We run robotics courses in technical colleges. We own the robots, and our workshops repair them at our cost.
We need a tracked classroom robot car that runs ROS, maps rooms by lidar, sees with a depth camera and has a touch screen on board.

1. Quantity: 1,000 a year.
2. It carries the units our lessons are written for:
   - a Raspberry Pi 4, 85 x 56 mm, with holes on 58 x 49 mm;
   - a 360-degree, 6 m lidar, 103 x 76 x 55 mm, which scans 47.5 mm above its feet;
   - a 7-inch HDMI touch screen, 167 x 102 mm;
   - a depth camera on a 61 mm round foot without screw holes. Its bar is 174 mm wide and lies 46 to 68 mm above the surface it stands on.
3. It fits a locker bay 350 mm long, 270 mm wide and 320 mm high, and weighs at most 3.5 kg.
4. The lidar sees at least 300 degrees of its circle. Its scan lies no higher than 230 mm, because our course walls are 250 mm high.
5. It drives at 0.2 m/s or more under load, turns on the spot on carpet, climbs a 15-degree ramp and crosses 15 mm door sills.
6. It runs three hours on a charge at an average of 22 W, from an 11.1 V supply. It charges in place from our 12.6 V chargers, which have 5.5 x 2.1 mm barrel plugs.
7. One switch, reachable from outside, cuts the drives.
8. Tracks, wheels, motors and battery can be changed with hand tools while the body stays assembled.
9. It is used indoors on dry floors.
10. Price aim: 650 euros each, including the units in item 2. Tooling money is 3,000 euros in all.
11. The maker is a small sheet-metal and turning shop, with two assemblers for this job.

---

## What the floor asks of the drive

At 3.1 kg the robot weighs 30.4 N. A 15-degree ramp takes 30.4 x sin 15 = 7.9 N, before the tracks' own drag. Turning on the spot costs more. The road wheels span 161.5 mm and the track centres are 199 mm apart. With a carpet friction of 1, the scrub moment is 30.4 x 0.1615 / 4 = 1.23 N m, or 6.2 N at each track. A longer footprint would climb better but turn worse, so I keep it shorter than the track spacing.

Each track has its own 25 mm gearmotor, 45:1, rated at an estimated 0.2 N m. The sprocket has 17 teeth at a pulled pitch of 8.5 mm, so its pitch radius is 23.1 mm and one turn moves the robot 144.5 mm. The rated pull is 8.6 N a track, which leaves 2.4 N a track for drag while turning on carpet. On 11.1 V the motor runs at 120 rpm free and loses 20 rpm to the ramp's 0.09 N m. That leaves 100 rpm, or 0.24 m/s before drag. At the 0.57 N m that the motor bridges allow, the pull is 25 N.

For the sill, the front idler's axle is 46.5 mm up and the front road wheel's is 21 mm up, 26 mm behind it. The track between them rises at 44 degrees, and a 15 mm edge meets this sloping run.

## Rear sprockets on bare motor shafts

The motors lie across the tail. Driving forward, only the short run from the rear road wheel to the sprocket is tight. With front drive, the long top run would be tight too.

The sprocket sits on the motor's own 4 mm shaft. A bearing outboard of the track would need a frame there, which must come off for every track or sprocket repair. Without it, the tight run pulls 28 mm beyond the gearbox boss: 25 N x 28 mm / 6.2 mm³ = 113 MPa of bending in the shaft, and the torque adds about 46 MPa of shear. Together that is 138 MPa, and even mild steel yields only at about 235 MPa. The rated 8.6 N bends the shaft by 39 MPa at each turn, far below the fatigue limit. But the gearbox bush takes the load and will wear. Its life stays open: before release the motor's maker must state the side load it allows, or the shaft needs an outboard bearing.

The hull is 138 mm wide inside, which leaves 21 mm between the motors' tails. A motor must move 12 mm inward to free its shaft, so it comes out through the open belly.

## Tracks without a mould

A moulded track of our own would use up the tooling money. I take a stock chain of 71 plastic links with steel pins, 43 mm wide. Its guide horns leave 10.8 mm between them at the root, so the wheels are 10 mm wide.

The five wheels a side are turned from acetal, with the bearing seat bored in the same chucking as the tread. Each has two flanged 5 x 13 x 4 mm ball bearings on a fixed M5 bolt. A brass sleeve between the inner rings takes the bolt's clamp load. Ten wheels a robot would be the first thing to mould if the tooling limit were raised.

The idler's bolt sits in a slot. With a new track it has 4 mm of forward travel left, which takes up nearly 0.1 mm of wear in each joint. A bolt clamped only through a nylon spacer would slip along the slot once the nylon had crept. The idler bolt is therefore clamped to the plate between two steel nuts at 2 N m.

## A hull from flat sheet

A moulded tub would look tidier, but its tool would cost far more than 3,000 euros. The hull is seven laser-cut plates of 2 mm 5052 aluminium, and six of them are bent. In steel of the same thickness, a hull of about half a kilogram would gain about 1 kg and break the 3.5 kg limit.

The cross plates have side flanges with clinch nuts, so every hull screw goes in from outside and nobody has to hold a nut. The top plate's screw holes are 1.2 mm longer across the hull than they are wide, to take the scatter of the bends. The belly stays open for repairs.

## Stacking lidar, screen and camera

On one deck, the camera's bar would lie at the height of the lidar's scan and hide 174 mm of the view ahead. With the lidar on top of the camera, the scan would pass over the 250 mm course walls. So the lidar goes on the main deck, with its scan 198.5 mm above the floor, and the camera stands on a small deck above it.

That deck rests on four 60 mm posts. The lidar is 55 mm high, so 50 mm posts would be too short. The posts hide about 20 degrees, and the camera's lead, tied to one of them, hides about 2 more.

The screen lies face up over the tail. Its plugs enter from below through a window in the deck. The HDMI plug hangs about 24 mm under the deck, and the 52 mm between hull and deck leaves its lead about 17 mm to turn above the plug that lies on the hull below it.

The decks are 3 mm cast acrylic. They need no bending or coating, and they insulate the boards above and below. Acrylic cracks if its screws are overtightened, and liquid thread lock can craze it, so those screws have nylon patches.

The camera's foot has no holes. A small acrylic plate on two posts presses down on the hinge housing and squeezes a foam pad under the foot from 2 to 1.5 mm. The plate also lies under the bar, so the camera tilts up 20 degrees but not down.

## Three hours of current

Three hours at 22 W is 66 Wh. Six 18650 cells of 2.8 Ah hold 62 Wh, which is too little. Nine hold 93 Wh, or 4.2 hours. The pack weighs 0.44 kg and lies low in the nose, where it balances the screen and motors.

Power runs through a slow 5 A fuse and the main switch to the controller, which has two motor bridges and a 5 V supply for the computer. With both motors stalled, the robot draws 7.6 A for a moment. The bridges report their current so that the firmware can stop a stalled motor, and the fuse guards against shorts. A bought 5 V converter feeds the screen.

Motor ribbons and the supply lead pass through one edged window in the top plate. The leads above the hull run in the open, where they can be swapped.

## Building and repairing it

A thousand a year is about two a day for each assembler. The power loom is made up at the bench. The sides, with their motors, are joined by the cross plates. Wheels, sprockets and battery follow, then the top plate with its boards already on it. The lower ends of most leads are plugged in before the main deck goes on. The screen and the camera deck come next and the tracks last.

For a repair, a track opens at one pin. Wheel nuts are reached from below or from the front. The battery lifts over its tray's rear lip and drops out through the belly.

## Check against the brief

- **Units carried:** met, with the Pi's posts 58 x 49 mm apart and room for the lidar, the 167 x 102 mm screen and the camera's 61 mm foot.
- **Size:** met, at 315 x 242 x 282 mm. It grows to 319 mm long with the idlers fully forward, and to 288 mm high with the camera tilted up.
- **Mass:** met, at 3.1 kg.
- **Lidar:** met, with about 338 degrees seen and the scan at 198.5 mm.
- **Speed:** 0.24 m/s on the ramp by calculation, before the tracks' drag; to be tested.
- **Carpet, ramp and sill:** to be tested. The pull suffices on paper before drag: at the sill, even the whole weight on the 44-degree run takes 10.6 N a track, against 25 N. But hard plastic links may slip on a polished ramp, which asks for a friction of 0.27; if they do, they need rubber pads. Tipping is still to be worked out: the centre of gravity must lie ahead of the rear road wheel by over 0.27 of its height.
- **Run time:** 4.2 hours by calculation at 22 W; to be tested.
- **Supply and charging:** met, at 11.1 V with a 5.5 x 2.1 mm socket in the tail.
- **Switch:** met. It is a small rocker in the tail, rated 10 A for the 7.6 A of a stall, and there is no separate emergency stop.
- **Repairs:** met for all four items; the 67 mm pack has over 100 mm of open belly to drop through.
- **Dry indoor use:** met. Motors and boards are unsealed, so wet floors are ruled out.
- **Price and tooling:** not costed. Quotes for units, pieces and assembly must be added up against the 650 euros before release. Flat sheet, turned pieces and the stock track serve both, and no piece needs a mould of our own.
- **Quantity with two assemblers:** to be tested.
- **Other weak spots:** the gearbox bushes carry the track pull, and nothing is sprung.

design.py (build123d, millimetres) builds the pieces and their assembly, and ends with product, the parts list, where each made piece names the folder of its shop programs. Its other words: bodies: what moves as one, the first standing still; joins: how the copies of a body hold; joints: a tree, each at 0 in the pose drawn; holds_by: the pair that keeps a setting, or hand, or load; stops: copies that meet at the end of a range; couples: gears, screws, belts and cables; rolls: how it runs on the floor; cables: drawn only; order: each copy with the way it comes from, and how far; show: about six seconds of the product at work; along: threaded on before the wire is fixed; in_place: wound, tied or threaded where it sits; yearly: how many are made in a year; spec: the ratings, loads, sizes and flows of such a product; drives: what moves each axis; unit: two parts of one bought reducer or screw. Part 1 of 3:

FILE: design.py
"""Tracked ROS robot car with lidar, 7-inch screen and depth camera. x forward, y to the left, z up."""
import math

from build123d import *


LEFT, RIGHT = SIDES = (1, -1)
UP = (Align.CENTER, Align.CENTER, Align.MIN)
DOWN = (Align.CENTER, Align.CENTER, Align.MAX)

# Fasteners
PITCH = {2: 0.4, 2.5: 0.45, 3: 0.5, 4: 0.7, 5: 0.8, 8: 1, 12: 1}
PAN_HEAD = {2: (4, 1.6), 2.5: (5, 2.1), 3: (5.6, 2.4), 4: (8, 3.1), 5: (9.5, 3.7)}  # ISO 7045: across, high
NUT = {2.5: (5, 2), 3: (5.5, 2.4), 5: (8, 4.7), 8: (11, 2), 12: (14, 3)}  # across flats, high
STANDOFF_AF = {2: 4, 2.5: 5, 3: 5}
STUD = 6
M2_CLEAR, M25_CLEAR, M3_CLEAR, M5_CLEAR = 2.4, 2.9, 3.4, 5.3
M3 = 3
FLANGE_NUT_H, FLANGE_NUT_D, FLANGE_NUT_EDGE = 5, 11.8, 1  # DIN 6923 M5
CLINCH_HOLE, CLINCH_SHANK, CLINCH_D, CLINCH_H = 4.2, 0.9, 6.3, 1.5  # self-clinching nut M3

# Hull: 2 mm 5052 sheet
SHEET = 2
BEND_R = 2
FOLD = SHEET + BEND_R
HULL_Y = 71  # outer face of a side plate
INNER_Y = HULL_Y - SHEET
WEB_Y = INNER_Y - FOLD  # half width of a cross plate's flat
HULL_TOP = 96
SIDE_TOP = HULL_TOP - SHEET - FOLD  # where a side plate's top bend starts
SIDE_FLANGE = 16
CROSS_FLANGE = 13.5
FLANGE_HOLE = 7.5  # from a cross plate's outer face, clear of the bend
FLANGE_CORNER = 2
TOP_REAR, TOP_FRONT, TOP_Y, TOP_CHAMFER = -146, 78, 66.5, 5
TOP_SCREWS = [(x, s * 61) for x in (63, -136) for s in SIDES]
TOP_SCREW_PLAY = 0.6  # to each side, for the scatter of the bends
TOP_SLOTS = [((71.5, 14), (71.5, 54)), ((27, 47), (27, 56)), ((16, 60), (19, 60)), ((-124, 20), (-124, 38))]  # on each side
TOP_MID_SLOTS = [((71.5, -7), (71.5, 7)), ((-108, -38), (-108, 38)), ((-80, -30), (-80, 30)), ((-55, -30), (-55, 30)), ((-20, -30), (-20, 30))]
TOP_HOLES = [(56, 50), (-139, 38)]  # on each side
WINDOW_X, WINDOW_SIZE, WINDOW_R = 14, (21, 70), 4  # for the motor and battery leads
EDGING_WALL, EDGING_LIP = 0.8, 2
SLOT = 3.4
FACE_AT, FACE_SLOPE = (95.5, 66), 49
FACE_LOW, FACE_HIGH, FACE_PEAK, FACE_CHIN, FACE_CHIN_Y = -18.5, 27.5, 32.5, -23.5, 42
FACE_SCREWS = (21, -9)
EYE_Y, EYE_UP, EYE_A, EYE_B = 32.5, 7.5, 20.7, 12.6
EYE_SLOT, EYE_PITCH, EYE_HOLE_Y = 3.1, 5.6, 58.3
SMILE_Y, SMILE_TIP, SMILE_TOP, SMILE_LOW, SMILE_R = 27.5, -4.5, -13, -18.5, 0.8
NOSE_Z, NOSE_REAR, NOSE_FRONT = 27, 73, 101
NOSE_SCREWS = (79, 94.5)
NOSE_SLOTS, NOSE_SLOT_L, NOSE_HOLE_Y, NOSE_HOLE = (81, 88, 95), 62, 50, 7
REAR_AT, REAR_LEAN, REAR_LOW, REAR_HIGH = (-153, 65), 8, -22, 24
REAR_SCREWS = (18, -16)
REAR_SLOTS, REAR_SLOT_L = (-15, -8), 100
PANEL_PITCH, PANEL_UP = 30, 10  # switch, fuse and charge socket in a row
SWITCH_AT, FUSE_AT, CHARGE_AT = ((k * PANEL_PITCH, PANEL_UP) for k in (-1, 0, 1))
SWITCH_CUT, FUSE_HOLE, CHARGE_HOLE = (19.4, 13), 12.3, 8.3  # the 21 x 15 rocker switch's cut-out for sheet over 1.5 thick
TRAY_Z, TRAY_REAR, TRAY_FRONT = 30, 16, 80  # low in the nose, where the pack balances screen and motors
TRAY_SIDE_END, TRAY_SCREWS = 71.5, (22, 65.5)  # its side flanges end behind those of the nose strip
TRAY_LIP, TRAY_LIP_W = 10, 70  # before and behind the pack
SIDE_REAR_TOP, SIDE_REAR_LOW, SIDE_BELLY, SIDE_FRONT_TOP, SIDE_FRONT_LOW = -150, (-157, 39), (-122, 23.5), 76.5, (106.5, 55.5)
SIDE_LOBE, SIDE_ARCH = 8, 24.5  # radius round an axle; height of the arches between
SIDE_HOLES = [(-110, 30, 9), (-101.5, 31.5, 2.5), (-92, 31, 2.5), (-88, 22.5, 2.5), (-82, 31.5, 5), (-69, 50, 12), (-22, 32.5, 3), (27, 30.5, 5),
              (40, 37, 3), (47, 30.5, 3), (57, 33, 8), (66, 66, 3), (66, 27, 2.5)]  # spare: x, z, diameter
SIDE_SLOT = ((-96.5, 38), (-93.5, 38))
SIDE_NOTCH = 2.4  # by which the hole of the rear plate's upper screw runs on upward

# Running gear
TRACK_Y, TRACK_W = 99.5, 43
LINKS, LINK_PITCH = 71, 8.4
TRACK_SAG = (0, 0, 0, 5, 3)  # of the five runs, from the sprocket under the road wheels and back over the top roller
BARREL_R, GROUSER, RIB = 1.7, 2.3, 1.5  # from the pin line
HINGE_GAP = 0.3
KNUCKLES_FREE = [(-2.5, 2.5), (7.6, 17.2), (-17.2, -7.6)]
KNUCKLES_TIGHT = [(2.8, 7.3), (-7.3, -2.8), (17.5, TRACK_W / 2), (-TRACK_W / 2, -17.5)]
PIN_D, PIN_L, PIN_FREE = 1.5, 42, 1.7
TRACK_PITCH = LINK_PITCH + (PIN_FREE - PIN_D) / 2  # pulled, with each pin against the wall of its free bore
WINDOW_W, GROUSER_W, RIB_W = 4.2, 1.3, 1
RIBS = [(1.5, 3.5), (7.8, 6.2), (14.2, 15.6), (19.8, 18.6)]  # y at the grouser and at the trailing edge
HORN_Y, HORN_H, HORN_ROOT, HORN_TIP = 6.5, 4.5, (4, 2.2), (1.6, 1.2)
WHEEL_D, WHEEL_W, WHEEL_BORE, WHEEL_LEAD_IN = 34, 10, 12.9, 0.3
ROAD_Z = GROUSER + BARREL_R + WHEEL_D / 2
IDLER_SLOT = (116, 46.5)
IDLER_TRAVEL, IDLER_SET = 2.5, -1.5  # each way along its slot, and its place with a new track; the rest takes up wear
AXLES = {"rear road wheel": (-73, ROAD_Z), "middle road wheel": (5, ROAD_Z), "front road wheel": (88.5, ROAD_Z), "idler": (IDLER_SLOT[0] + IDLER_SET, IDLER_SLOT[1]), "top roller": (-14.5, 73.5)}
BEARING_BORE, BEARING_D, BEARING_W, BEARING_RING, BEARING_FLANGE, BEARING_LIP = 5, 13, 4, 7.6, 15, 1  # F695ZZ
WASHER_T = 1
FLANGE_GAP = 0.2  # under the outer bearing's flange, so that the bolt clamps the sleeve and not the balls
SLEEVE_D, SLEEVE_BORE, SLEEVE_L = 7.5, 5.2, WHEEL_W - 2 * (BEARING_W - BEARING_LIP) + FLANGE_GAP
SLEEVE_COLLAR, SLEEVE_STEP, SLEEVE_LEAD_IN = 12.4, 1, 0.4  # the collar keeps the sleeve on the wheel's axis until the bolt is in
WHEEL_Y = TRACK_Y - WHEEL_W / 2  # inner face
WASHER_Y = WHEEL_Y + WHEEL_W + FLANGE_GAP + BEARING_LIP
INNER_WASHER_Y = WHEEL_Y - BEARING_LIP - WASHER_T  # it spreads the inner ring's push over the nylon's whole face
SPACER_D, SPACER_BORE, SPACER_L, SPACER_EDGE = 10, 5.2, INNER_WASHER_Y - HULL_Y, 0.2
IDLER_SPACER_L = SPACER_L - FLANGE_NUT_H - WASHER_T  # an idler's bolt is clamped in its slot between two nuts, steel on metal, at 2 N m
EDGE_BREAK = 0.3
AXLE_L = 45  # drawn up on the nylon with 0.75 N m, which is 15 MPa
SPROCKET = (-109.5, 49)
TEETH, TOOTH_TIP, TOOTH_PLAY, TOOTH_LAND = 17, 2, 0.25, 2
PITCH_R = TRACK_PITCH / 2 / math.sin(math.pi / TEETH)
SPROCKET_POST, SPROCKET_POST_R, SPROCKET_RIM_R, SPROCKET_SPOKE = 20, 12, 17, 9.5
INDEX_HOLE, INDEX_R, INDEX_ANGLE = 2, 19, 360 / TEETH  # it marks the one spoke that points at a tooth, about which teeth and posts are symmetric
DISC_Y = (SPROCKET_POST + SHEET) / 2  # a disc's middle from the track's
HUB_D, HUB_START, HUB_BORE, HUB_PILOT, HUB_PILOT_L = 12, 72, 4, 3, 11
HUB_NOSE_D, HUB_NOSE_L = 9, 2  # it runs between the heads of the motor's screws
HUB_L = TRACK_Y + SPROCKET_POST / 2 - HUB_START
HUB_FLATS, HUB_SPIGOT_D, HUB_SPIGOT_L, HUB_PLAY = 6.5, 8.5, 1.7, 0.2
HUB_GRUBS = ((0, 7), (90, 4.5))  # angle from the shaft's flat, and place along the hub
HUB_THREAD, HUB_THREAD_L, HUB_DRILL_L, GRUB_L = 4, 9, 13, 4

# Gearmotor of the 25 mm standard: 4 mm shaft with a flat, 7 mm boss, two M3 holes 17 apart
MOTOR_D, GEARBOX_L, CAN_D, CAN_L, MOTOR_HOLES, MOTOR_BOSS, MOTOR_BOSS_L = 25, 21, 24.4, 31, 17, 7, 2.5
SHAFT_D, SHAFT_L, SHAFT_FLAT, SHAFT_INSIDE, GEAR_RATIO = 4, 12, 3.5, 9.9, 45
MOTOR_TAIL = GEARBOX_L + CAN_L
HUB_BORE_L = INNER_Y + SHAFT_L - HUB_START  # the shaft's end meets the bore's floor, which puts the discs in line with the track

# Decks: 3 mm black acrylic on brass standoffs
ACRYLIC = 3
LOW_POST, MID_POST, LONG_POST, UPPER_POST, CAMERA_POST = 10, 40, 50, 60, 40
BOARD_T = 2
BOARD_Z = HULL_TOP + LOW_POST
BOARD_TOP = BOARD_Z + BOARD_T
DECK_Z = BOARD_TOP + MID_POST
DECK_TOP = DECK_Z + ACRYLIC
UPPER_Z = DECK_TOP + UPPER_POST
UPPER_TOP = UPPER_Z + ACRYLIC
PLATE_Z = UPPER_TOP + CAMERA_POST
FRONT_POSTS = [(71.5, s * 35) for s in SIDES]
REAR_POSTS = [(-131, s * 49) for s in SIDES]
UPPER_POSTS = [(x, s * y) for x, y in ((-10.5, 55), (-73, 61)) for s in SIDES]
CAMERA_POSTS = [(-23.5, s * 39) for s in SIDES]
DECK_STEPS = [(77.5, 55), (5, 68), (-76, 85), (-179, 85)]  # x at which each half width starts
DECK_WINDOWS = [(1, 31, 26, 16), (1, -31, 26, 16), (45, 0, 7, 32)]
DECK_CABLE_HOLE = (-62, -17, 12)
DECK_SPARE = [(-36, 58), (-38, 45), (-22, 58), (-54, 58)]  # on each side
FRONT_SLOT_L = 4  # the front screws stand at the inner ends of their slots
ARROW_L, ARROW_HEAD, ARROW_SHAFT, DECK_ARROW, UPPER_ARROW = 10, 5, 1.8, (45, -38), (-56, 38)  # cut through; their tips point forward
DECK_CORNER = 1
UPPER_REAR, UPPER_FRONT, UPPER_Y, UPPER_NOTCH, UPPER_FRONT_TAB, UPPER_REAR_TAB = -98, 3, 67, 6, 17, 9
PLATE_REAR, PLATE_FRONT, PLATE_Y = -31, -16, 60

# Controller board
BOARD_X, BOARD_L, BOARD_W, BOARD_CORNER, BOARD_HOLE = 50, 54, 88, 2, 3.2
BOARD_REAR_POSTS = [(27.5, s * 39.5) for s in SIDES]
BOARD_HOLES = [(x - BOARD_X, y) for x, y in FRONT_POSTS + BOARD_REAR_POSTS]
BOARD_REAR = BOARD_X - BOARD_L / 2
JACK_Y, JACK_AXIS, JACK_SIZE = -28.5, 5, (13, 10, 9.5)
TERMINAL_AT, METER_SOCKET_AT = (29, -17.4), (40, 39.5)
MOTOR_SOCKETS = {LEFT: (31, 16), RIGHT: (31, -4)}
POWER_USB_X, SERIAL_USB_X = 59, 59
IMU_AT, IMU_SOCKET_H = (46.5, 24), 8.5
JACK_PIN_X, POWER_USB_PIN_Y = 12 - BOARD_L / 2, 12 - BOARD_W / 2  # first pins, from the board's middle
JACK_LUGS = ((0, 0, 3), (6, 0, 2.3), (7, 4.5, 2.5), (7, -4.5, 2.5), (9, 0, 1.6))
LUG_HOLES = [*((JACK_PIN_X - x, JACK_Y - y, d) for x, y, d in JACK_LUGS), *((POWER_USB_X - BOARD_X + s * 6.6, POWER_USB_PIN_Y - 2.7, 2.3) for s in SIDES)]

# Plug shells, to the USB and HDMI standards: wide, high, deep
USB_A, USB_C, USB_MICRO, HDMI, HDMI_MICRO = (12, 4.5, 9), (8.3, 2.5, 6), (6.9, 1.8, 4.5), (13.9, 4.5, 8), (5.8, 2.2, 5)
PLUG_NECK = 1  # shell that stays outside its socket
PLUG_GRIP = 0.04  # by which a socket's springs pinch its plug
GRIPS = {USB_A: (15, 7.5, 16), USB_C: (11, 6, 17), USB_MICRO: (10.5, 6, 15), HDMI: (20, 10.5, 17), HDMI_MICRO: (12.5, 7, 18)}
BOOT_L, BOOT_GROOVES = 6, (2.6, 4.2)
XH_SOCKET, XH_PLUG, XH_PITCH = (5.75, 17.4, 7), (4.2, 15.8, 7.5), 2.5  # JST XH, six ways
PH_SOCKET, PH_PLUG, PH_PITCH = (4.5, 5.9, 6), (3.2, 4.6, 6), 2  # JST PH, two ways
JST_FLOOR = 2
TAB, RECEPTACLE = (0.8, 4.8, 5.5), (3.4, 7, 16)  # push-on terminal 4.8 x 0.8
XT30, XT30_NOSE, XT30_SOCKET_L, XT30_PLUG_L = (10.2, 5.2), (8.6, 3.8, 5), 12, 8
POWER_PLUG_L, POWER_PLUG_DROP, POWER_PIN = 12, 14, 2.5

# Computer: Raspberry Pi 4, 85 x 56, holes on 58 x 49
PI_AT, PI_L, PI_W, PI_T, PI_POST = (-99, -8), 85, 56, 1.6, 10
PI_HOLES = [(x, y) for x in (3.5, 61.5) for y in (3.5, 52.5)]
PI_POSTS = [(PI_AT[0] + x, PI_AT[1] + y) for x, y in PI_HOLES]
PI_Z = HULL_TOP + PI_POST
PI_USB, PI_USB_Z, PI_OVERHANG, PI_POWER_X, PI_HDMI_X = (9, 27), (4, 12.4), 2.5, 11.2, (26, 39.5)

# Other bought units
CONVERTER_AT, CONVERTER_L, CONVERTER_W, INLET_AXIS, TAPE_T = (-56, -53), 56, 25, 6.5, 3
BATTERY, BATTERY_R, BATTERY_X = (67, 94, 36), 4, (TRAY_REAR + TRAY_FRONT) / 2  # nine 18650 cells, five and four
STRIP_T, STRAP_W, STRAP_T = 2, 20, 1.5
BATTERY_PORT, BATTERY_LEAD = (-32, 58), 12  # y and z of its lead, and how far behind the pack its socket hangs
FUSE_L, SWITCH_L, FUSE_TAB_X, SWITCH_TAB_X = 32, 17, 3, 3.5  # behind the plate
LEAD_D, TIE_Z, TIE_W, TIE_T = 3.5, 176, 2.5, 1  # the camera's lead is tied to the rear left post
METER_X, METER_Y, METER_POST = 67, 14.2, 10
ADAPTER_AT, ADAPTER = (-27, -48), (26, 18, 1.6)
SCREEN_X, SCREEN_L, SCREEN_W, SCREEN_POST, SCREEN_PCB, SCREEN_PANEL = -128, 100, 165, 6, 1.6, 4.5
SCREEN_VIEW, SCREEN_VIEW_X = (86, 154), 2.5  # 7 inches across its corners
SCREEN_POSTS = [(x, s * 79) for x in (-82, -168) for s in SIDES]
SCREEN_PORT_X, SCREEN_PORT_Y = -90, {"video": -44, "power": -66, "touch": -22}  # sockets under the screen's board
SCREEN_WINDOW = (SCREEN_PORT_X, -44, 14, 60)

# Lidar: RPLIDAR A1, catalogued 55 high; heights from the deck
LIDAR_X, LIDAR_D, LIDAR_H, LIDAR_MOTOR_X = -7.5, 70, 55, 45
LIDAR_POSTS = [(x, s * y) for x, y in ((42, 20), (-28, 28)) for s in SIDES]
LIDAR_PLATFORM_Z, LIDAR_PLATFORM_T, LIDAR_PLATFORM_R, LIDAR_NOSE_R = 27, 5, 38, 19.5
LIDAR_DECK = LIDAR_PLATFORM_Z + LIDAR_PLATFORM_T
LIDAR_BOARD_Z, LIDAR_PLUG_H, LIDAR_MOTOR_D, LIDAR_MOTOR_L = 11, 6.5, 32, 15
BELT_D, BELT_Z, BELT_BIG, BELT_SMALL = 1.8, LIDAR_DECK + 2.2, 35, 8.3
LIDAR_COVER_Z, LIDAR_EYE_Z, LIDAR_EYES = LIDAR_DECK + 4, 47.5, (14, 84)
LIDAR_BEARING = (20, 27, 4)  # 6704

# Depth camera
FOOT_X, FOOT_D, FOOT_RIM, NECK_D, NECK_Z = -38, 61, 9.5, 19, 25
FOOT_TAPE_D, FOOT_TAPE_T, FOOT_Z = 50, 2, 1.5  # the camera plate bears on the hinge's housing and squeezes the tape under the foot
FOOT_GROOVE = 6.5
HINGE_X, HINGE_Z, HINGE_R, HINGE_W, TILT = -36, PLATE_Z - 4.5, 3.5, 14, 20
BAR_FRONT, BAR_DEPTH, BAR_W, BAR_H, BAR_WALL = -13.5, 26, 174, 22, 1.4
BAR_GAP = 3  # over the camera plate, for the heads of its screws
BAR_Z = PLATE_Z + ACRYLIC + BAR_GAP + BAR_H / 2
BAR_BRIDGE, BAR_RIM = 11, 1.5  # between the two windows, whose rims stand proud of it
LENSES = [(-59.5, 15), (-39, 6.5), (23.7, 16.5), (60.7, 15)]  # y, diameter: projector, proximity, colour, infrared
PINHOLES = [(-45, 3), *((s * 72.7, 1.6) for s in SIDES)]


def slanted(at, angle, y_way):
    """The plane of a cross plate: x across the hull, y up its slope, z into the hull."""
    up = Vector(math.cos(math.radians(angle)), 0, math.sin(math.radians(angle)))
    return Plane((at[0], 0, at[1]), (0, y_way, 0), Vector(0, y_way, 0).cross(up))


FACE_PLANE = slanted(FACE_AT, 180 - FACE_SLOPE, -1)
NOSE_PLANE = slanted((0, NOSE_Z), 0, -1)
TRAY_PLANE = slanted((0, TRAY_Z), 0, -1)
REAR_PLANE = slanted(REAR_AT, 90 - REAR_LEAN, 1)
CROSS_SCREWS = [(p.X, p.Z) for plane, spots in ((FACE_PLANE, FACE_SCREWS), (NOSE_PLANE, NOSE_SCREWS), (TRAY_PLANE, TRAY_SCREWS), (REAR_PLANE, REAR_SCREWS))
                for p in (plane.from_local_coords((0, along, FLANGE_HOLE)) for along in spots)]
MOTOR_SCREWS = [(SPROCKET[0] + way * MOTOR_HOLES / 2, SPROCKET[1]) for way in (1, -1)]


def polar(r, angle, about=(0, 0)):
    return about[0] + r * math.cos(math.radians(angle)), about[1] + r * math.sin(math.radians(angle))


def radial(angle, z, r=0):
    """With z pointing away from the axis."""
    return Rot(0, 0, angle) * Location((r, 0, z), (0, 90, 0))


def both_sides(spots):
    return [(x, s * y) for x, y in spots for s in SIDES]


# ---------------------------------------------------------------- hull

def side_sketch():
    """A side plate below its bend: x forward, y up."""
    rear, middle, front, idler = *(AXLES[k + " road wheel"] for k in ("rear", "middle", "front")), IDLER_SLOT
    notched = CROSS_SCREWS[-2]
    lobe = lambda axle, angle: polar(SIDE_LOBE, angle, axle)
    chin = math.degrees(math.atan2(idler[1] - front[1], idler[0] - front[0])) - 90
    with BuildSketch() as plate:
        with BuildLine():
            Polyline(lobe(idler, 85), SIDE_FRONT_LOW, (SIDE_FRONT_TOP, SIDE_TOP), (SIDE_REAR_TOP, SIDE_TOP), SIDE_REAR_LOW, SIDE_BELLY, lobe(rear, 258))
            ThreePointArc(lobe(rear, 258), lobe(rear, 280), lobe(rear, 302))
            ThreePointArc(lobe(rear, 302), ((rear[0] + middle[0]) / 2, SIDE_ARCH), lobe(middle, 238))
            ThreePointArc(lobe(middle, 238), lobe(middle, 270), lobe(middle, 301))
            ThreePointArc(lobe(middle, 301), ((middle[0] + front[0]) / 2, SIDE_ARCH), lobe(front, 239))
            ThreePointArc(lobe(front, 239), lobe(front, 270), lobe(front, chin))
            Line(lobe(front, chin), lobe(idler, chin))
            ThreePointArc(lobe(idler, chin), lobe(idler, 20), lobe(idler, 85))
        make_face()
        for corner, r in ((SIDE_REAR_LOW, 5), (SIDE_BELLY, 20), (SIDE_FRONT_LOW, 6)):
            fillet(plate.vertices().sort_by_distance((*corner, 0))[0], r)
        with Locations(rear, middle, front, AXLES["top roller"]):
            Circle(M5_CLEAR / 2, mode=Mode.SUBTRACT)
        with Locations(idler):
            SlotCenterToCenter(2 * IDLER_TRAVEL, M5_CLEAR, mode=Mode.SUBTRACT)
        with Locations(SPROCKET):
            Circle((MOTOR_BOSS + 0.3) / 2, mode=Mode.SUBTRACT)
        with Locations(*MOTOR_SCREWS, *CROSS_SCREWS):
            Circle(M3_CLEAR / 2, mode=Mode.SUBTRACT)
        for x, z, d in SIDE_HOLES:
            with Locations((x, z)):
                Circle(d / 2, mode=Mode.SUBTRACT)
        add([slot_between(*SIDE_SLOT), slot_between(notched, (notched[0], notched[1] + SIDE_NOTCH))], mode=Mode.SUBTRACT)
    return plate.sketch


def slot_between(a, b):
    with BuildSketch(mode=Mode.PRIVATE) as slot:
        SlotCenterPoint(((a[0] + b[0]) / 2, (a[1] + b[1]) / 2), b, SLOT)
    return slot.sketch


def flange(plane, length, high):
    """A bend of 90 degrees and its flange. The plane's origin is where the bend starts on the outer face; x runs outward, y is the way it folds."""
    with BuildPart(mode=Mode.PRIVATE) as fold:
        with BuildSketch(plane):
            with Locations((0, FOLD)):
                Circle(FOLD)
                Circle(BEND_R, mode=Mode.SUBTRACT)
            Rectangle(FOLD, FOLD, align=Align.MIN, mode=Mode.INTERSECT)
            with Locations((BEND_R, FOLD)):
                Rectangle(SHEET, high - FOLD, align=Align.MIN)
        extrude(amount=length / 2, both=True)
        fillet(fold.edges().filter_by(Axis(plane.origin, plane.x_dir)).group_by(Axis(plane.origin, plane.y_dir))[-1], FLANGE_CORNER)
    return fold.part


def make_left_side_plate():
    with BuildPart() as plate:
        extrude(side_sketch(), amount=SHEET, dir=(0, 0, 1))
        add(flange(Plane(((SIDE_REAR_TOP + SIDE_FRONT_TOP) / 2, SIDE_TOP, 0), (0, 1, 0), (1, 0, 0)), SIDE_FRONT_TOP - SIDE_REAR_TOP, SIDE_FLANGE))
        with Locations(*[Location((x, SIDE_TOP + FOLD, HULL_Y - y), (90, 0, 0)) for x, y in TOP_SCREWS if y > 0]):
            Cylinder(CLINCH_HOLE / 2, 2 * SHEET + 1, mode=Mode.SUBTRACT)
    return plate.part


def make_right_side_plate():
    with BuildPart() as plate:
        add(make_left_side_plate())
        mirror(about=Plane.XY, mode=Mode.REPLACE)
    return plate.part


def cross_plate(web, low, high, screws):
    """A web with a flange for two clinch nuts at each side."""
    with BuildPart() as plate:
        extrude(web, amount=SHEET, dir=(0, 0, 1))
        for s in SIDES:
            add(flange(Plane((s * WEB_Y, (low + high) / 2, 0), (s, 0, 0), (0, -s, 0)), high - low, CROSS_FLANGE))
        with Locations(*[Location((0, along, FLANGE_HOLE), (0, 90, 0)) for along in screws]):
            Cylinder(CLINCH_HOLE / 2, 2 * HULL_Y, mode=Mode.SUBTRACT)
    return plate.part


def face_sketch():
    rim = lambda up, way: (EYE_Y + way * EYE_A * math.sqrt(1 - (up / EYE_B) ** 2), EYE_UP + up)
    with BuildSketch() as cuts:  # one eye: an oval of five slots
        for k in (-1, 0, 1):
            low, mid, high = (k * EYE_PITCH + f * EYE_SLOT for f in (-0.5, 0, 0.5))
            with BuildLine():
                for way in (1, -1):
                    ThreePointArc(rim(low, way), rim(mid, way), rim(high, way))
                for up in (low, high):
                    Line(rim(up, -1), rim(up, 1))
            make_face()
        for way in (1, -1):
            up = way * (2 * EYE_PITCH - EYE_SLOT / 2)
            with BuildLine():
                ThreePointArc(rim(up, -1), (EYE_Y, EYE_UP + way * EYE_B), rim(up, 1))
                Line(rim(up, -1), rim(up, 1))
            make_face()
        fillet([v for v in cuts.vertices() if abs(v.Y - EYE_UP) > 1.5 * EYE_PITCH], 0.4)
        with Locations((EYE_HOLE_Y, EYE_UP)):
            Circle(M3 / 2)
        mirror(about=Plane.YZ)
    with BuildSketch() as smile:
        tips = [(way * SMILE_Y, SMILE_TIP) for way in (-1, 1)]
        with BuildLine():
            for middle in (SMILE_TOP, SMILE_LOW):
                ThreePointArc(tips[0], (0, middle), tips[1])
        make_face()
        fillet(smile.vertices(), SMILE_R)
    with BuildSketch() as web:
        with BuildLine():
            Polyline((FACE_CHIN_Y, FACE_LOW), (WEB_Y, FACE_LOW), (WEB_Y, FACE_HIGH), (FACE_CHIN_Y, FACE_HIGH), (0, FACE_PEAK),
                     (-FACE_CHIN_Y, FACE_HIGH), (-WEB_Y, FACE_HIGH), (-WEB_Y, FACE_LOW), (-FACE_CHIN_Y, FACE_LOW))
            ThreePointArc((-FACE_CHIN_Y, FACE_LOW), (0, FACE_CHIN), (FACE_CHIN_Y, FACE_LOW))
        make_face()
        fillet([v for v in web.vertices() if abs(v.X) < WEB_Y - 1], 20)
        add([cuts.sketch, smile.sketch], mode=Mode.SUBTRACT)
    return web.sketch


def slotted_web(low, high, slots, slot_l, holes):
    with BuildSketch() as web:
        with Locations((0, (low + high) / 2)):
            Rectangle(2 * WEB_Y, high - low)
        with Locations(*[(0, along) for along in slots]):
            SlotOverall(slot_l, SLOT, mode=Mode.SUBTRACT)
        for x, y, d in holes:
            with Locations((x, y)):
                Circle(d / 2, mode=Mode.SUBTRACT)
    return web.sketch


def nose_sketch():
    return slotted_web(NOSE_REAR, NOSE_FRONT, NOSE_SLOTS, NOSE_SLOT_L, [(s * NOSE_HOLE_Y, NOSE_SLOTS[1], NOSE_HOLE) for s in SIDES])


def tray_sketch():
    half = [(WEB_Y, TRAY_REAR), (WEB_Y, TRAY_SIDE_END), (TRAY_LIP_W / 2, TRAY_FRONT)]
    with BuildSketch() as web:
        Polygon(*half, *[(-y, x) for y, x in reversed(half)], align=None)
        with Locations(*[(s * (BATTERY[1] + STRAP_T) / 2, BATTERY_X) for s in SIDES]):
            SlotCenterToCenter(STRAP_W + 1, SLOT, rotation=90, mode=Mode.SUBTRACT)  # for the strap
    return web.sketch


def rear_sketch():
    with BuildSketch() as web:
        add(slotted_web(REAR_LOW, REAR_HIGH, REAR_SLOTS, REAR_SLOT_L, [(*FUSE_AT, FUSE_HOLE), (*CHARGE_AT, CHARGE_HOLE)]))
        with Locations(SWITCH_AT):
            RectangleRounded(*SWITCH_CUT, 0.4, mode=Mode.SUBTRACT)
    return web.sketch


def make_face_plate():
    return cross_plate(face_sketch(), FACE_LOW, FACE_HIGH, FACE_SCREWS)


def make_nose_strip():
    return cross_plate(nose_sketch(), NOSE_REAR, NOSE_FRONT, NOSE_SCREWS)


def make_battery_tray():
    with BuildPart() as tray:
        add(cross_plate(tray_sketch(), TRAY_REAR, TRAY_SIDE_END, TRAY_SCREWS))
        for x, way in ((TRAY_REAR, -1), (TRAY_FRONT, 1)):
            add(flange(Plane((0, x, 0), (0, way, 0), (way, 0, 0)), TRAY_LIP_W, TRAY_LIP))
    return tray.part


def make_rear_plate():
    return cross_plate(rear_sketch(), REAR_LOW, REAR_HIGH, REAR_SCREWS)


def top_sketch():
    with BuildSketch() as top:
        with Locations(((TOP_REAR + TOP_FRONT) / 2, 0)):
            Rectangle(TOP_FRONT - TOP_REAR, 2 * TOP_Y)
        chamfer(top.vertices().group_by(Axis.X)[-1], TOP_CHAMFER)
        fillet(top.vertices(), FLANGE_CORNER)
        add([slot_between(*ends) for ends in TOP_MID_SLOTS], mode=Mode.SUBTRACT)
        add([slot_between((a[0], s * a[1]), (b[0], s * b[1])) for a, b in TOP_SLOTS for s in SIDES], mode=Mode.SUBTRACT)
        with Locations(*TOP_SCREWS):
            SlotCenterToCenter(2 * TOP_SCREW_PLAY, M3_CLEAR, rotation=90, mode=Mode.SUBTRACT)
        with Locations(*BOARD_REAR_POSTS, *both_sides(TOP_HOLES)):
            Circle(M3_CLEAR / 2, mode=Mode.SUBTRACT)
        with Locations(*PI_POSTS):
            Circle(M25_CLEAR / 2, mode=Mode.SUBTRACT)
        with Locations((WINDOW_X, 0)):
            RectangleRounded(*WINDOW_SIZE, WINDOW_R, mode=Mode.SUBTRACT)
    return top.sketch


def make_top_plate():
    with BuildPart() as plate:
        extrude(top_sketch(), amount=SHEET, dir=(0, 0, 1))
        with Locations(*REAR_POSTS):
            Cylinder(CLINCH_HOLE / 2, SHEET, align=UP, mode=Mode.SUBTRACT)
    return plate.part


# ---------------------------------------------------------------- running gear

def track_link():
    """A link with the pin that is tight in it. x runs from the pin of the link before; the tread is at -z."""
    start, end = BARREL_R + HINGE_GAP, LINK_PITCH - BARREL_R - HINGE_GAP
    with BuildPart() as link:
        with Locations((LINK_PITCH / 2, 0, 0)):
            Box(end - start, TRACK_W, BARREL_R, align=UP)
        with Locations((start, 0, 0)):
            Box(GROUSER_W, TRACK_W, GROUSER, align=(Align.MIN, Align.CENTER, Align.MAX))
        with BuildSketch():
            for s in SIDES:
                for a, b in RIBS:
                    Polygon(*[(x, s * (y + way * RIB_W / 2)) for x, y, way in ((start + 1, a, -s), (end, b, -s), (end, b, s), (start + 1, a, s))], align=None)
        extrude(amount=RIB, dir=(0, 0, -1))
        for pin, way, knuckles in ((0, 1, KNUCKLES_FREE), (LINK_PITCH, -1, KNUCKLES_TIGHT)):
            with BuildSketch(Plane.XY):
                for a, b in knuckles:
                    with Locations((pin + way * start / 2, (a + b) / 2)):
                        Rectangle(start, b - a)
            extrude(amount=BARREL_R)
        with Locations(*[(LINK_PITCH / 2, s * DISC_Y, 0) for s in SIDES]):
            Box(LINK_PITCH, WINDOW_W, 3 * GROUSER, mode=Mode.SUBTRACT)  # windows for the sprocket's teeth
        for pin, knuckles, bore in ((0, KNUCKLES_FREE, PIN_FREE), (LINK_PITCH, KNUCKLES_TIGHT, PIN_D)):
            for a, b in knuckles:
                with Locations(Location((pin, (a + b) / 2, 0), (90, 0, 0))):
                    Cylinder(BARREL_R, b - a)
            with Locations(Location((pin, 0, 0), (90, 0, 0))):
                Cylinder(bore / 2, TRACK_W, mode=Mode.SUBTRACT)
        with Locations(Location((LINK_PITCH, 0, 0), (90, 0, 0))):
            Cylinder(PIN_D / 2, PIN_L)
        for s in SIDES:  # guide horns
            for z, size in ((BARREL_R, HORN_ROOT), (BARREL_R + HORN_H, HORN_TIP)):
                with BuildSketch(Plane.XY.offset(z)):
                    with Locations((LINK_PITCH / 2, s * HORN_Y)):
                        Rectangle(*size)
            loft()
    return link.part


def track_pins():
    """Where the pins lie, (x, z), from the back of the sprocket under the road wheels and round; the idler is set so that they lie one pulled pitch apart."""
    wrap = math.hypot(WHEEL_D / 2 + BARREL_R, TRACK_PITCH / 2)
    rise = wrap - WHEEL_D / 2 - BARREL_R  # a link's middle lies this far inside its pins' circle
    rear, front = AXLES["rear road wheel"], AXLES["front road wheel"]
    rounds = [(SPROCKET, PITCH_R), ((rear[0] - 2, ROAD_Z + rise), wrap), ((front[0] + 2, ROAD_Z + rise), wrap), (AXLES["idler"], wrap), (AXLES["top roller"], wrap), (SPROCKET, PITCH_R)]
    turns = [180]
    for (a, ra), (b, rb) in zip(rounds, rounds[1:]):
        leaves = math.degrees(math.atan2(b[1] - a[1], b[0] - a[0]) - math.acos((ra - rb) / math.dist(a, b)))
        turns.append(turns[-1] + (leaves - turns[-1]) % 360)
    turns.append(540 + 60)
    droops = [0, *(math.degrees(4 * sag / math.dist(a, b)) for sag, (a, _), (b, _) in zip(TRACK_SAG, rounds, rounds[1:])), 0]  # a hanging run wraps further
    arcs = [[polar(r, a - before + (b + after - a + before) * k / 60, centre) for k in range(61)] for (centre, r), a, b, before, after in zip(rounds, turns, turns[1:], droops, droops[1:])]
    path = arcs[0]
    for sag, arc in zip(TRACK_SAG, arcs[1:]):
        (x0, z0), (x1, z1) = path[-1], arc[0]
        path = path + [(x0 + (x1 - x0) * t, z0 + (z1 - z0) * t - 4 * sag * t * (1 - t)) for t in (k / 40 for k in range(1, 40))] + arc

    def walk(stride):
        pins, k, at = [path[0]], 1, path[0]
        while len(pins) <= LINKS:
            while math.dist(path[k], pins[-1]) < stride:
                at, k = path[k], k + 1
            way = [(q - p) / math.dist(at, path[k]) for p, q in zip(at, path[k])]
            along = sum(w * (c - p) for w, c, p in zip(way, pins[-1], at))
            step = along + math.sqrt(along ** 2 + stride ** 2 - math.dist(at, pins[-1]) ** 2)
            at = (at[0] + step * way[0], at[1] + step * way[1])
            pins.append(at)
        return pins

    short, long = TRACK_PITCH - 0.1, TRACK_PITCH + 0.1
    for _ in range(30):
        stride = (short + long) / 2
        short, long = (stride, long) if walk(stride)[-1][1] > SPROCKET[1] else (short, stride)
    return walk(stride)[:-1]


def make_track():
    """The closed chain of hinged links, as it lies on the wheels."""
    link, pins = track_link(), track_pins()
    headings = [math.degrees(math.atan2(b[1] - a[1], b[0] - a[0])) for a, b in zip(pins, pins[1:] + pins[:1])]
    return Compound([Location((x, 0, z), (0, -heading, 0)) * link for (x, z), heading in zip(pins, headings)])


def sprocket_sketch():
    seat, tip, half = BARREL_R + TOOTH_PLAY, PITCH_R + TOOTH_TIP, 180 / TEETH
    land = math.degrees(TOOTH_LAND / 2 / tip)
    with BuildSketch() as disc:
        with BuildLine():
            for k in range(TEETH):
                gap = 180 + 2 * half * k
                a, root, b = (polar(seat, gap + turn, polar(PITCH_R + TOOTH_PLAY / 2, gap)) for turn in (-105, 180, 105))
                Line(polar(tip, gap - half + land), a)
                ThreePointArc(a, root, b)
                Polyline(b, polar(tip, gap + half - land), polar(tip, gap + half + land))
        make_face()
        with BuildSketch(mode=Mode.PRIVATE) as windows:
            Circle(SPROCKET_RIM_R)
            RegularPolygon(SPROCKET_SPOKE, 3, major_radius=False, rotation=INDEX_ANGLE, mode=Mode.SUBTRACT)
            fillet(windows.vertices().filter_by(lambda v: abs(v.Y) > 0.01), 1.2)
        add(windows.sketch, mode=Mode.SUBTRACT)
        with PolarLocations(SPROCKET_POST_R, 3, INDEX_ANGLE):
            Circle(M3_CLEAR / 2, mode=Mode.SUBTRACT)
        with Locations(polar(INDEX_R, INDEX_ANGLE)):
            Circle(INDEX_HOLE / 2, mode=Mode.SUBTRACT)
    return disc.sketch


def make_outer_sprocket_disc():
    with BuildPart() as disc:
        with BuildSketch():
            add(sprocket_sketch())
            with BuildSketch(mode=Mode.PRIVATE) as seat:  # keyed on the hub's two flats
                Circle((HUB_SPIGOT_D + HUB_PLAY) / 2)
                Rectangle(HUB_FLATS + HUB_PLAY, HUB_D, mode=Mode.INTERSECT)
            add(seat.sketch, mode=Mode.SUBTRACT)
        extrude(amount=SHEET, dir=(0, 0, 1))
    return disc.part


def make_inner_sprocket_disc():
    with BuildPart() as disc:
        with BuildSketch():
            add(sprocket_sketch())
            Circle(HUB_D / 2 + HUB_PLAY, mode=Mode.SUBTRACT)
        extrude(amount=SHEET, dir=(0, 0, 1))
    return disc.part


def make_sprocket_hub():
    top = HUB_L + HUB_SPIGOT_L
    with BuildPart() as hub:
        with Locations((0, 0, HUB_NOSE_L)):
            Cylinder(HUB_D / 2, HUB_L - HUB_NOSE_L, align=UP)
        chamfer(hub.edges().filter_by(GeomType.CIRCLE), EDGE_BREAK)
        Cylinder(HUB_NOSE_D / 2, HUB_NOSE_L, align=UP)
        Cylinder(HUB_SPIGOT_D / 2, top, align=UP)
        chamfer(hub.edges().group_by(Axis.Z)[0] + hub.edges().group_by(Axis.Z)[-1], EDGE_BREAK)
        with Locations(*[(way * (HUB_FLATS + HUB_D) / 2, 0, HUB_L) for way in (1, -1)]):
            Box(HUB_D, HUB_D, HUB_SPIGOT_L, align=UP, mode=Mode.SUBTRACT)
        Cylinder(HUB_BORE / 2, HUB_BORE_L, align=UP, mode=Mode.SUBTRACT)  # bored H7 for the gearmotor's 4 mm shaft
        Cylinder(HUB_PILOT / 2, HUB_PILOT_L, align=UP, mode=Mode.SUBTRACT)
        Cone(HUB_BORE / 2 + EDGE_BREAK, HUB_BORE / 2, EDGE_BREAK, align=UP, mode=Mode.SUBTRACT)
        with Locations((0, 0, top)):
            Cylinder(HUB_THREAD / 2, HUB_THREAD_L, align=DOWN, mode=Mode.SUBTRACT)  # M4
            Cylinder((HUB_THREAD - PITCH[HUB_THREAD]) / 2, HUB_DRILL_L, align=DOWN, mode=Mode.SUBTRACT)
        with Locations(*[radial(angle, z) for angle, z in HUB_GRUBS]):
            Cylinder(M3 / 2, HUB_D, align=UP, mode=Mode.SUBTRACT)  # M3 for the grub screws
    return hub.part


def make_wheel():
    with BuildPart() as wheel:
        Cylinder(WHEEL_D / 2, WHEEL_W, align=UP)
        Cylinder(WHEEL_BORE / 2, WHEEL_W, align=UP, mode=Mode.SUBTRACT)  # press seat of two F695 bearings
        chamfer(wheel.edges().filter_by(GeomType.CIRCLE), WHEEL_LEAD_IN)
    return wheel.part


def nylon_spacer(length):
    with BuildPart() as spacer:
        Cylinder(SPACER_D / 2, length, align=UP)
        chamfer(spacer.edges().filter_by(GeomType.CIRCLE), SPACER_EDGE)
        Cylinder(SPACER_BORE / 2, length, align=UP, mode=Mode.SUBTRACT)
    return spacer.part


def make_axle_spacer():
    return nylon_spacer(SPACER_L)


def make_idler_spacer():
    return nylon_spacer(IDLER_SPACER_L)


def make_bearing_sleeve():
    with BuildPart() as sleeve:
        Cylinder(SLEEVE_D / 2, SLEEVE_L, align=UP)
        with Locations((0, 0, SLEEVE_STEP)):
            Cylinder(SLEEVE_COLLAR / 2, SLEEVE_L - 2 * SLEEVE_STEP, align=UP)
        chamfer(sleeve.edges().filter_by(GeomType.CIRCLE).group_by(SortBy.RADIUS)[-1], EDGE_BREAK)
        Cylinder(SLEEVE_BORE / 2, SLEEVE_L, align=UP, mode=Mode.SUBTRACT)
        chamfer(sleeve.edges().filter_by(GeomType.CIRCLE).group_by(SortBy.RADIUS)[0], SLEEVE_LEAD_IN)
    return sleeve.part


# ---------------------------------------------------------------- decks and controller

def arrow(tip):
    half = [(-ARROW_HEAD, ARROW_HEAD / 2), (-ARROW_HEAD, ARROW_SHAFT / 2), (-ARROW_L, ARROW_SHAFT / 2)]
    with BuildSketch(mode=Mode.PRIVATE) as cut:
        with Locations(tip):
            Polygon((0, 0), *half, *[(x, -y) for x, y in reversed(half)], align=None)
        fillet(cut.vertices(), 0.4)
    return cut.sketch


def make_main_deck():
    half = [p for (x, y), (behind, _) in zip(DECK_STEPS, DECK_STEPS[1:]) for p in ((x, y), (behind, y))]
    with BuildPart() as deck:
        with BuildSketch() as plan:
            Polygon(*half, *[(x, -y) for x, y in reversed(half)], align=None)
            fillet(plan.vertices(), DECK_CORNER)
            with Locations(*REAR_POSTS, *UPPER_POSTS, *SCREEN_POSTS, *both_sides(DECK_SPARE)):
                Circle(M3_CLEAR / 2, mode=Mode.SUBTRACT)
            add([slot_between((x, y), (x, y + s * FRONT_SLOT_L)) for (x, y), s in zip(FRONT_POSTS, SIDES)], mode=Mode.SUBTRACT)
            add(arrow(DECK_ARROW), mode=Mode.SUBTRACT)
            with Locations(*[(LIDAR_X + x, y) for x, y in LIDAR_POSTS]):
                Circle(M25_CLEAR / 2, mode=Mode.SUBTRACT)
            with Locations(*[(METER_X, s * METER_Y) for s in SIDES]):
                Circle(M2_CLEAR / 2, mode=Mode.SUBTRACT)
            with Locations(DECK_CABLE_HOLE[:2]):
                Circle(DECK_CABLE_HOLE[2] / 2, mode=Mode.SUBTRACT)
            for x, y, long, wide in (*DECK_WINDOWS, SCREEN_WINDOW):
                with Locations((x, y)):
                    RectangleRounded(long, wide, ACRYLIC / 2, mode=Mode.SUBTRACT)
        extrude(amount=ACRYLIC)
    return deck.part


def make_upper_deck():
    with BuildPart() as deck:
        with BuildSketch() as plan:
            with Locations(((UPPER_REAR + UPPER_FRONT) / 2, 0)):
                Rectangle(UPPER_FRONT - UPPER_REAR, 2 * UPPER_Y)
            for x, tab in ((UPPER_FRONT, UPPER_FRONT_TAB), (UPPER_REAR, UPPER_REAR_TAB)):
                with Locations((x, 0)):
                    Rectangle(2 * UPPER_NOTCH, 2 * (UPPER_Y - tab), mode=Mode.SUBTRACT)
            fillet(plan.vertices(), DECK_CORNER)
            with Locations(*UPPER_POSTS, *CAMERA_POSTS):
                Circle(M3_CLEAR / 2, mode=Mode.SUBTRACT)
            add(arrow(UPPER_ARROW), mode=Mode.SUBTRACT)
        extrude(amount=ACRYLIC)
    return deck.part


def make_camera_plate():
    with BuildPart() as plate:
        with BuildSketch():
            with Locations(((PLATE_REAR + PLATE_FRONT) / 2, 0)):
                RectangleRounded(PLATE_FRONT - PLATE_REAR, 2 * PLATE_Y, DECK_CORNER)
            with Locations(*CAMERA_POSTS):
                Circle(M3_CLEAR / 2, mode=Mode.SUBTRACT)
        extrude(amount=ACRYLIC)
    return plate.part


def make_controller_board():
    with BuildPart() as board:
        with BuildSketch():
            RectangleRounded(BOARD_L, BOARD_W, BOARD_CORNER)
            with Locations(*BOARD_HOLES):
                Circle(BOARD_HOLE / 2, mode=Mode.SUBTRACT)
            for x, y, d in LUG_HOLES:
                with Locations((x, y)):
                    Circle(d / 2, mode=Mode.SUBTRACT)
        extrude(amount=BOARD_T)
    return board.part


# ---------------------------------------------------------------- standard parts

def make_screw(d, length):
    """ISO 7045 pan head with a cross recess."""
    across, high = PAN_HEAD[d]
    tip = 0.12 * d
    with BuildPart() as screw:
        with BuildSketch(Plane.XZ):
            with BuildLine():
                Polyline((0.3 * across, high), (0, high), (0, -length), (d / 2 - tip, -length), (d / 2, tip - length), (d / 2, 0), (across / 2, 0), (across / 2, 0.45 * high))
                TangentArc((across / 2, 0.45 * high), (0.3 * across, high), tangent=(0, 1))
            make_face()
        revolve(axis=Axis.Z)
        with Locations((0, 0, high)):
            for turn in (0, 90):
                Box(0.5 * across, 0.11 * across, 0.55 * high, rotation=(0, 0, turn), align=DOWN, mode=Mode.SUBTRACT)
    return screw.part


def make_grub_screw():
    with BuildPart() as screw:
        Cylinder(M3 / 2, GRUB_L, align=DOWN)
        chamfer(screw.edges().group_by(Axis.Z)[0], 0.36)
        with BuildSketch():
            RegularPolygon(0.75, 6, major_radius=False)
        extrude(amount=-1.5, mode=Mode.SUBTRACT)
    return screw.part


def make_nut(d, collar=0):
    af, high = NUT[d]
    with BuildPart() as nut:
        Cylinder(0.58 * af, high, align=UP)
        chamfer(nut.edges().filter_by(GeomType.CIRCLE), 0.06 * af)
        with BuildSketch():
            RegularPolygon(af / 2, 6, major_radius=False)
        extrude(amount=high, mode=Mode.INTERSECT)
        if collar:
            with Locations((0, 0, high)):
                Cone(0.47 * af, 0.4 * af, collar, align=UP)
        Cylinder(d / 2, high + collar, align=UP, mode=Mode.SUBTRACT)
    return nut.part

def make_flange_nut():
    af = NUT[5][0]
    with BuildPart() as nut:
        with BuildSketch():
            RegularPolygon(af / 2, 6, major_radius=False)
        extrude(amount=FLANGE_NUT_H)
        Cylinder(FLANGE_NUT_D / 2, FLANGE_NUT_EDGE, align=UP)  # its serrations are left plain
        with Locations((0, 0, FLANGE_NUT_EDGE)):
            Cone(FLANGE_NUT_D / 2, af / 2 - 0.1, 0.8, align=UP)
        Cylinder(5 / 2, FLANGE_NUT_H, align=UP, mode=Mode.SUBTRACT)
    return nut.part


def sunk_screw(d):
    """What is cut from a bought unit's face to leave the head of a sunk cross-recess screw."""
    with BuildPart(mode=Mode.PRIVATE) as cut:
        Cylinder(d / 2, 1.2, align=DOWN)
        with Locations((0, 0, -0.3)):
            Cone(0.44 * d, 0.36 * d, 0.9, align=DOWN, mode=Mode.SUBTRACT)
        for turn in (0, 90):
            Box(0.5 * d, 0.12 * d, 1, rotation=(0, 0, turn), align=DOWN)
    return cut.part


def make_ring(d, bore, thick):
    with BuildPart() as ring:
        Cylinder(d / 2, thick, align=UP)
        Cylinder(bore / 2, thick, align=UP, mode=Mode.SUBTRACT)
    return ring.part


def make_clinch_nut():
    with BuildPart() as nut:
        Cylinder(CLINCH_D / 2, CLINCH_H, align=UP)
        Cylinder(CLINCH_HOLE / 2, CLINCH_SHANK, align=DOWN)
        Cylinder(M3 / 2, 2 * CLINCH_H, mode=Mode.SUBTRACT)
    return nut.part


def make_edging():
    """U-section, laid round the top plate's window."""
    grown = lambda by: (WINDOW_SIZE[0] + 2 * by, WINDOW_SIZE[1] + 2 * by, WINDOW_R + by)
    with BuildPart() as edging:
        for z, high, by in ((-EDGING_WALL, EDGING_WALL, EDGING_LIP), (0, SHEET, 0), (SHEET, EDGING_WALL, EDGING_LIP)):
            with BuildSketch(Plane.XY.offset(z)):
                RectangleRounded(*grown(by))
                RectangleRounded(*grown(-EDGING_WALL), mode=Mode.SUBTRACT)
            extrude(amount=high)
    return edging.part


def make_cable_tie():
    """Drawn round a standoff and the lead beside it, with its tail cut off."""
    across = STANDOFF_AF[3] / math.cos(math.radians(30))
    with BuildPart() as tie:
        with BuildSketch():
            with Locations((0, LEAD_D / 2)):
                SlotCenterToCenter(LEAD_D, across + 2 * TIE_T, rotation=90)
                SlotCenterToCenter(LEAD_D, across, rotation=90, mode=Mode.SUBTRACT)
        extrude(amount=TIE_W / 2, both=True)
        with Locations((across / 2 + TIE_T / 2, LEAD_D / 2)):
            Box(3.6, 5, 4.7, align=(Align.MIN, Align.CENTER, Align.CENTER))
    return tie.part


def thread_depth(d, length, male):
    return 2 * d if male else min(8, length - 2)


def make_standoff(d, length, male):
    with BuildPart() as post:
        with BuildSketch():
            RegularPolygon(STANDOFF_AF[d] / 2, 6, major_radius=False)
        extrude(amount=length)
        with Locations((0, 0, length)):
            Cylinder(d / 2, thread_depth(d, length, male), align=DOWN, mode=Mode.SUBTRACT)
        if male:
            Cylinder(d / 2, STUD, align=DOWN)
            chamfer(post.edges().group_by(Axis.Z)[0], 0.6 * PITCH[d])
        else:
            Cylinder(d / 2, thread_depth(d, length, male), align=UP, mode=Mode.SUBTRACT)
    return post.part


def make_bearing_outer_ring():
    """Flanged, with its two shields."""
    with BuildPart() as ring:
        Cylinder(BEARING_D / 2, BEARING_W, align=UP)
        chamfer(ring.edges().group_by(Axis.Z)[0], 0.2)
        with Locations((0, 0, BEARING_W)):
            Cylinder(BEARING_FLANGE / 2, BEARING_LIP, align=DOWN)
        with Locations((0, 0, 0), (0, 0, BEARING_W)):
            Cylinder(BEARING_D / 2 - 0.8, 0.7, mode=Mode.SUBTRACT)
        Cylinder(BEARING_RING / 2 + 0.03, BEARING_W, align=UP, mode=Mode.SUBTRACT)
    return ring.part


def blocks(*boxes):
    """Boxes (x, y, z of the underside, long, wide, high) as one body."""
    with BuildPart(mode=Mode.PRIVATE) as part:
        for x, y, z, *size in boxes:
            with Locations((x, y, z)):
                Box(*size, align=UP)
    return part.part


def pinched(shell):
    return shell[0] - PLUG_GRIP, shell[1] - PLUG_GRIP, shell[2]


def cavity(at, way, shell, across=None):
    """The room for a plug's shell in a socket whose mouth is at that point and faces that way."""
    with BuildPart(mode=Mode.PRIVATE) as room:
        with Locations(mouth(at, way, across)):
            Box(*pinched(shell), align=DOWN)
    return room.part


def mouth(at, way, across=None):
    return Location(Plane(at, across or Vector(0, 0, 1).cross(Vector(way)), way))


# ---------------------------------------------------------------- gearmotor (z along the shaft, from the face that seats)

def make_gearmotor_case():
    with BuildPart() as case:
        Cylinder(MOTOR_D / 2, GEARBOX_L, align=DOWN)
        chamfer(case.edges().filter_by(GeomType.CIRCLE), 0.4)
        Cylinder(MOTOR_BOSS / 2, MOTOR_BOSS_L, align=UP)
        with Locations((0, 0, -GEARBOX_L)):
            Cylinder(CAN_D / 2, CAN_L, align=DOWN)
        with Locations((0, 0, -GEARBOX_L - 3)):
            Cylinder(8.3, CAN_L - 6, align=DOWN, mode=Mode.SUBTRACT)  # bore of the magnets
        with Locations((0, 0, -10)):
            Cylinder(1.03, MOTOR_TAIL, align=DOWN, mode=Mode.SUBTRACT)
            Cylinder(SHAFT_D / 2 + 0.02, 20, align=UP, mode=Mode.SUBTRACT)  # sintered bush
        with GridLocations(MOTOR_HOLES, 0, 2, 1):
            Cylinder(M3 / 2, 6, align=DOWN, mode=Mode.SUBTRACT)
    return case.part


def make_gearmotor_shaft():
    with BuildPart() as shaft:
        with Locations((0, 0, SHAFT_L)):
            Cylinder(SHAFT_D / 2 - 0.01, SHAFT_L + SHAFT_INSIDE, align=DOWN)
            chamfer(shaft.edges().group_by(Axis.Z)[-1], EDGE_BREAK)
            with Locations((SHAFT_FLAT, 0, 0)):
                Box(SHAFT_D, SHAFT_D, 8, align=DOWN, mode=Mode.SUBTRACT)
    return shaft.part


def make_gearmotor_rotor():
    with BuildPart() as rotor:
        with Locations((0, 0, -SHAFT_INSIDE - 0.05)):
            Cylinder(1, MOTOR_TAIL + 6.5 - SHAFT_INSIDE, align=DOWN)
        with Locations((0, 0, -GEARBOX_L - 4)):
            Cylinder(8, CAN_L - 12, align=DOWN)  # armature
            Cylinder(2.5, CAN_L - 7.2, align=DOWN)  # commutator
        with Locations((0, 0, -MOTOR_TAIL - 3.5)):
            Cylinder(7, 3, align=DOWN)  # encoder magnet
    return rotor.part


def make_encoder_board():
    with BuildPart() as board:
        with Locations((0, 0, -MOTOR_TAIL)):
            Cylinder(CAN_D / 2, 1.6, align=DOWN)
            Cylinder(3, 1.6, align=DOWN, mode=Mode.SUBTRACT)
            with PolarLocations(9, 2, 135, 180):
                Box(1.5, 4, 6, align=DOWN)  # Hall sensors
        add(blocks((11, 0, -MOTOR_TAIL - 6.6, 6, 14, 6.6)))  # six-way plug
    return board.part


# ---------------------------------------------------------------- lidar (z from the deck, about the head's axis)

def lidar_plan(big, small):
    """Two circles, about the head and the motor, and the tangents between them."""
    turn = math.degrees(math.acos((big - small) / LIDAR_MOTOR_X))
    nose = (LIDAR_MOTOR_X, 0)
    with BuildLine(mode=Mode.PRIVATE) as loop:
        ThreePointArc(polar(big, turn), (-big, 0), polar(big, -turn))
        Line(polar(big, -turn), polar(small, -turn, nose))
        ThreePointArc(polar(small, -turn, nose), polar(small, 0, nose), polar(small, turn, nose))
        Line(polar(small, turn, nose), polar(big, turn))
    return loop.wire()


def make_lidar_base():
    bore, _, wide = LIDAR_BEARING
    with BuildPart() as base:
        with BuildSketch(Plane.XY.offset(LIDAR_PLATFORM_Z)):
            add(Face(lidar_plan(LIDAR_PLATFORM_R, LIDAR_NOSE_R)))
            with Locations(*LIDAR_POSTS[2:]):
                Circle(5.5)
        extrude(amount=LIDAR_PLATFORM_T)
        chamfer(base.edges().group_by(Axis.Z)[-1].filter_by(lambda e: e.length > 30), 0.6)
        with BuildSketch():
            with Locations(*LIDAR_POSTS):
                Circle(3)
        extrude(amount=LIDAR_PLATFORM_Z)
        with Locations((0, 0, LIDAR_PLATFORM_Z)):
            Cylinder(27, 5, align=DOWN)  # room of the power coil
        with Locations((0, 0, LIDAR_DECK)):
            Cylinder(bore / 2 + 1, 0.7, align=UP)
            Cylinder(bore / 2, wide + 0.7, align=UP)
            Cylinder(6, 30, mode=Mode.SUBTRACT)  # optical data link
            with Locations((LIDAR_MOTOR_X, 0)):
                Cylinder(3, 2 * LIDAR_PLATFORM_T, mode=Mode.SUBTRACT)
            with Locations(*LIDAR_POSTS, *[polar(13, turn, (LIDAR_MOTOR_X, 0)) for turn in (-55, 55)]):
                add(sunk_screw(4), mode=Mode.SUBTRACT)
        with Locations(*LIDAR_POSTS):
            Cylinder(1.25, 7, align=UP, mode=Mode.SUBTRACT)  # M2.5
    return base.part


def make_lidar_board():
    with BuildPart() as board:
        with BuildSketch(Plane.XY.offset(LIDAR_BOARD_Z)):
            add(Face(lidar_plan(36, 19)))
            with Locations(*LIDAR_POSTS):
                Circle(5)
                Circle(3, mode=Mode.SUBTRACT)
            with Locations((LIDAR_MOTOR_X, 0)):
                Circle(LIDAR_MOTOR_D / 2 + 0.5, mode=Mode.SUBTRACT)
                Rectangle(30, 60, align=(Align.MIN, Align.CENTER), mode=Mode.SUBTRACT)
        extrude(amount=1.2)
        top = LIDAR_BOARD_Z + 1.2
        add(blocks((0, 0, top, 10, 10, 1.5), (8, 22, top, 7, 7, 1.2), (-12, 18, top, 6, 5, 3), *[(2.5 * k - 3.5, -30, top, 1, 1, 1.6) for k in range(7)]))
    return board.part


def make_lidar_plug():
    return blocks((4, -30, LIDAR_BOARD_Z - LIDAR_PLUG_H, 19, 6, LIDAR_PLUG_H))


def make_lidar_motor():
    with BuildPart() as motor:
        Cylinder(LIDAR_MOTOR_D / 2, LIDAR_MOTOR_L, align=DOWN)
        fillet(motor.edges().filter_by(GeomType.CIRCLE), 0.8)
        Cylinder(1.03, 10, align=DOWN, mode=Mode.SUBTRACT)
        with Locations((0, 0, -LIDAR_MOTOR_L)):
            with PolarLocations(LIDAR_MOTOR_D / 2, 4, 45):
                Box(1.2, 3, 5, mode=Mode.SUBTRACT)  # crimps of the end cap
    return motor.part


def make_lidar_pulley():
    with BuildPart() as pulley:
        Cylinder(BELT_SMALL + 0.6, 3.6)
        Torus(BELT_SMALL, BELT_D / 2, mode=Mode.SUBTRACT)
        with Locations((0, 0, 1.8)):
            Cylinder(6, 1.6, mode=Mode.SUBTRACT)
        with PolarLocations(4.5, 4):
            Cylinder(1, 3.6, mode=Mode.SUBTRACT)
        Cylinder(3, 1.8, align=UP)
        Cylinder(1, BELT_Z - LIDAR_PLATFORM_Z + 9.9, align=DOWN)  # the motor's shaft
    return pulley.part


def make_lidar_belt():
    loop = lidar_plan(BELT_BIG, BELT_SMALL)
    with BuildPart() as belt:
        with BuildSketch(Plane(loop @ 0, z_dir=loop % 0)):
            Circle(BELT_D / 2 - 0.02)
        sweep(path=loop)
    return belt.part


def make_lidar_turntable():
    _, seat, wide = LIDAR_BEARING
    with BuildPart() as table:
        with Locations((0, 0, LIDAR_DECK + 0.5)):
            Cylinder(LIDAR_D / 2 + 0.4, LIDAR_COVER_Z - LIDAR_DECK - 0.5, align=UP)
            Cylinder(seat / 2 + 2, wide + 2, align=UP)
            Cylinder(seat / 2, wide + 0.2, align=UP, mode=Mode.SUBTRACT)
            Cylinder(seat / 2 - 1, wide + 0.7, align=UP, mode=Mode.SUBTRACT)
        with Locations((0, 0, BELT_Z)):
            Torus(BELT_BIG, BELT_D / 2, mode=Mode.SUBTRACT)
    return table.part


def make_lidar_cover():
    with BuildPart() as cover:
        with Locations((0, 0, LIDAR_COVER_Z)):
            Cone(LIDAR_D / 2, LIDAR_D / 2 - 0.4, LIDAR_H - LIDAR_COVER_Z, align=UP)
            fillet(cover.edges().group_by(Axis.Z)[-1], 0.8)
            Cylinder(LIDAR_D / 2 - 1.8, LIDAR_H - LIDAR_COVER_Z - 2, align=UP, mode=Mode.SUBTRACT)
        with Locations((0, 0, LIDAR_H)):
            Cylinder(15, 0.6, mode=Mode.SUBTRACT)
            with PolarLocations(28.5, 3, 45):
                add(sunk_screw(5.2), mode=Mode.SUBTRACT)
        for turn in LIDAR_EYES:  # laser and receiver
            with Locations(mouth((*polar(LIDAR_D / 2, turn), LIDAR_EYE_Z), (*polar(1, turn), 0))):
                Cylinder(3.6, 8, mode=Mode.SUBTRACT)
    return cover.part


def make_lidar_optics():
    low = LIDAR_DECK + LIDAR_BEARING[2] + 2.5
    with BuildPart() as optics:
        with Locations((0, 0, low)):
            Box(20, 44, 10, rotation=(0, 0, sum(LIDAR_EYES) / 2), align=UP)
        for turn in LIDAR_EYES:
            with Locations(mouth((0, 0, LIDAR_EYE_Z), (*polar(1, turn), 0))):
                Cylinder(3, LIDAR_D / 2 - 3, align=UP)
    return optics.part
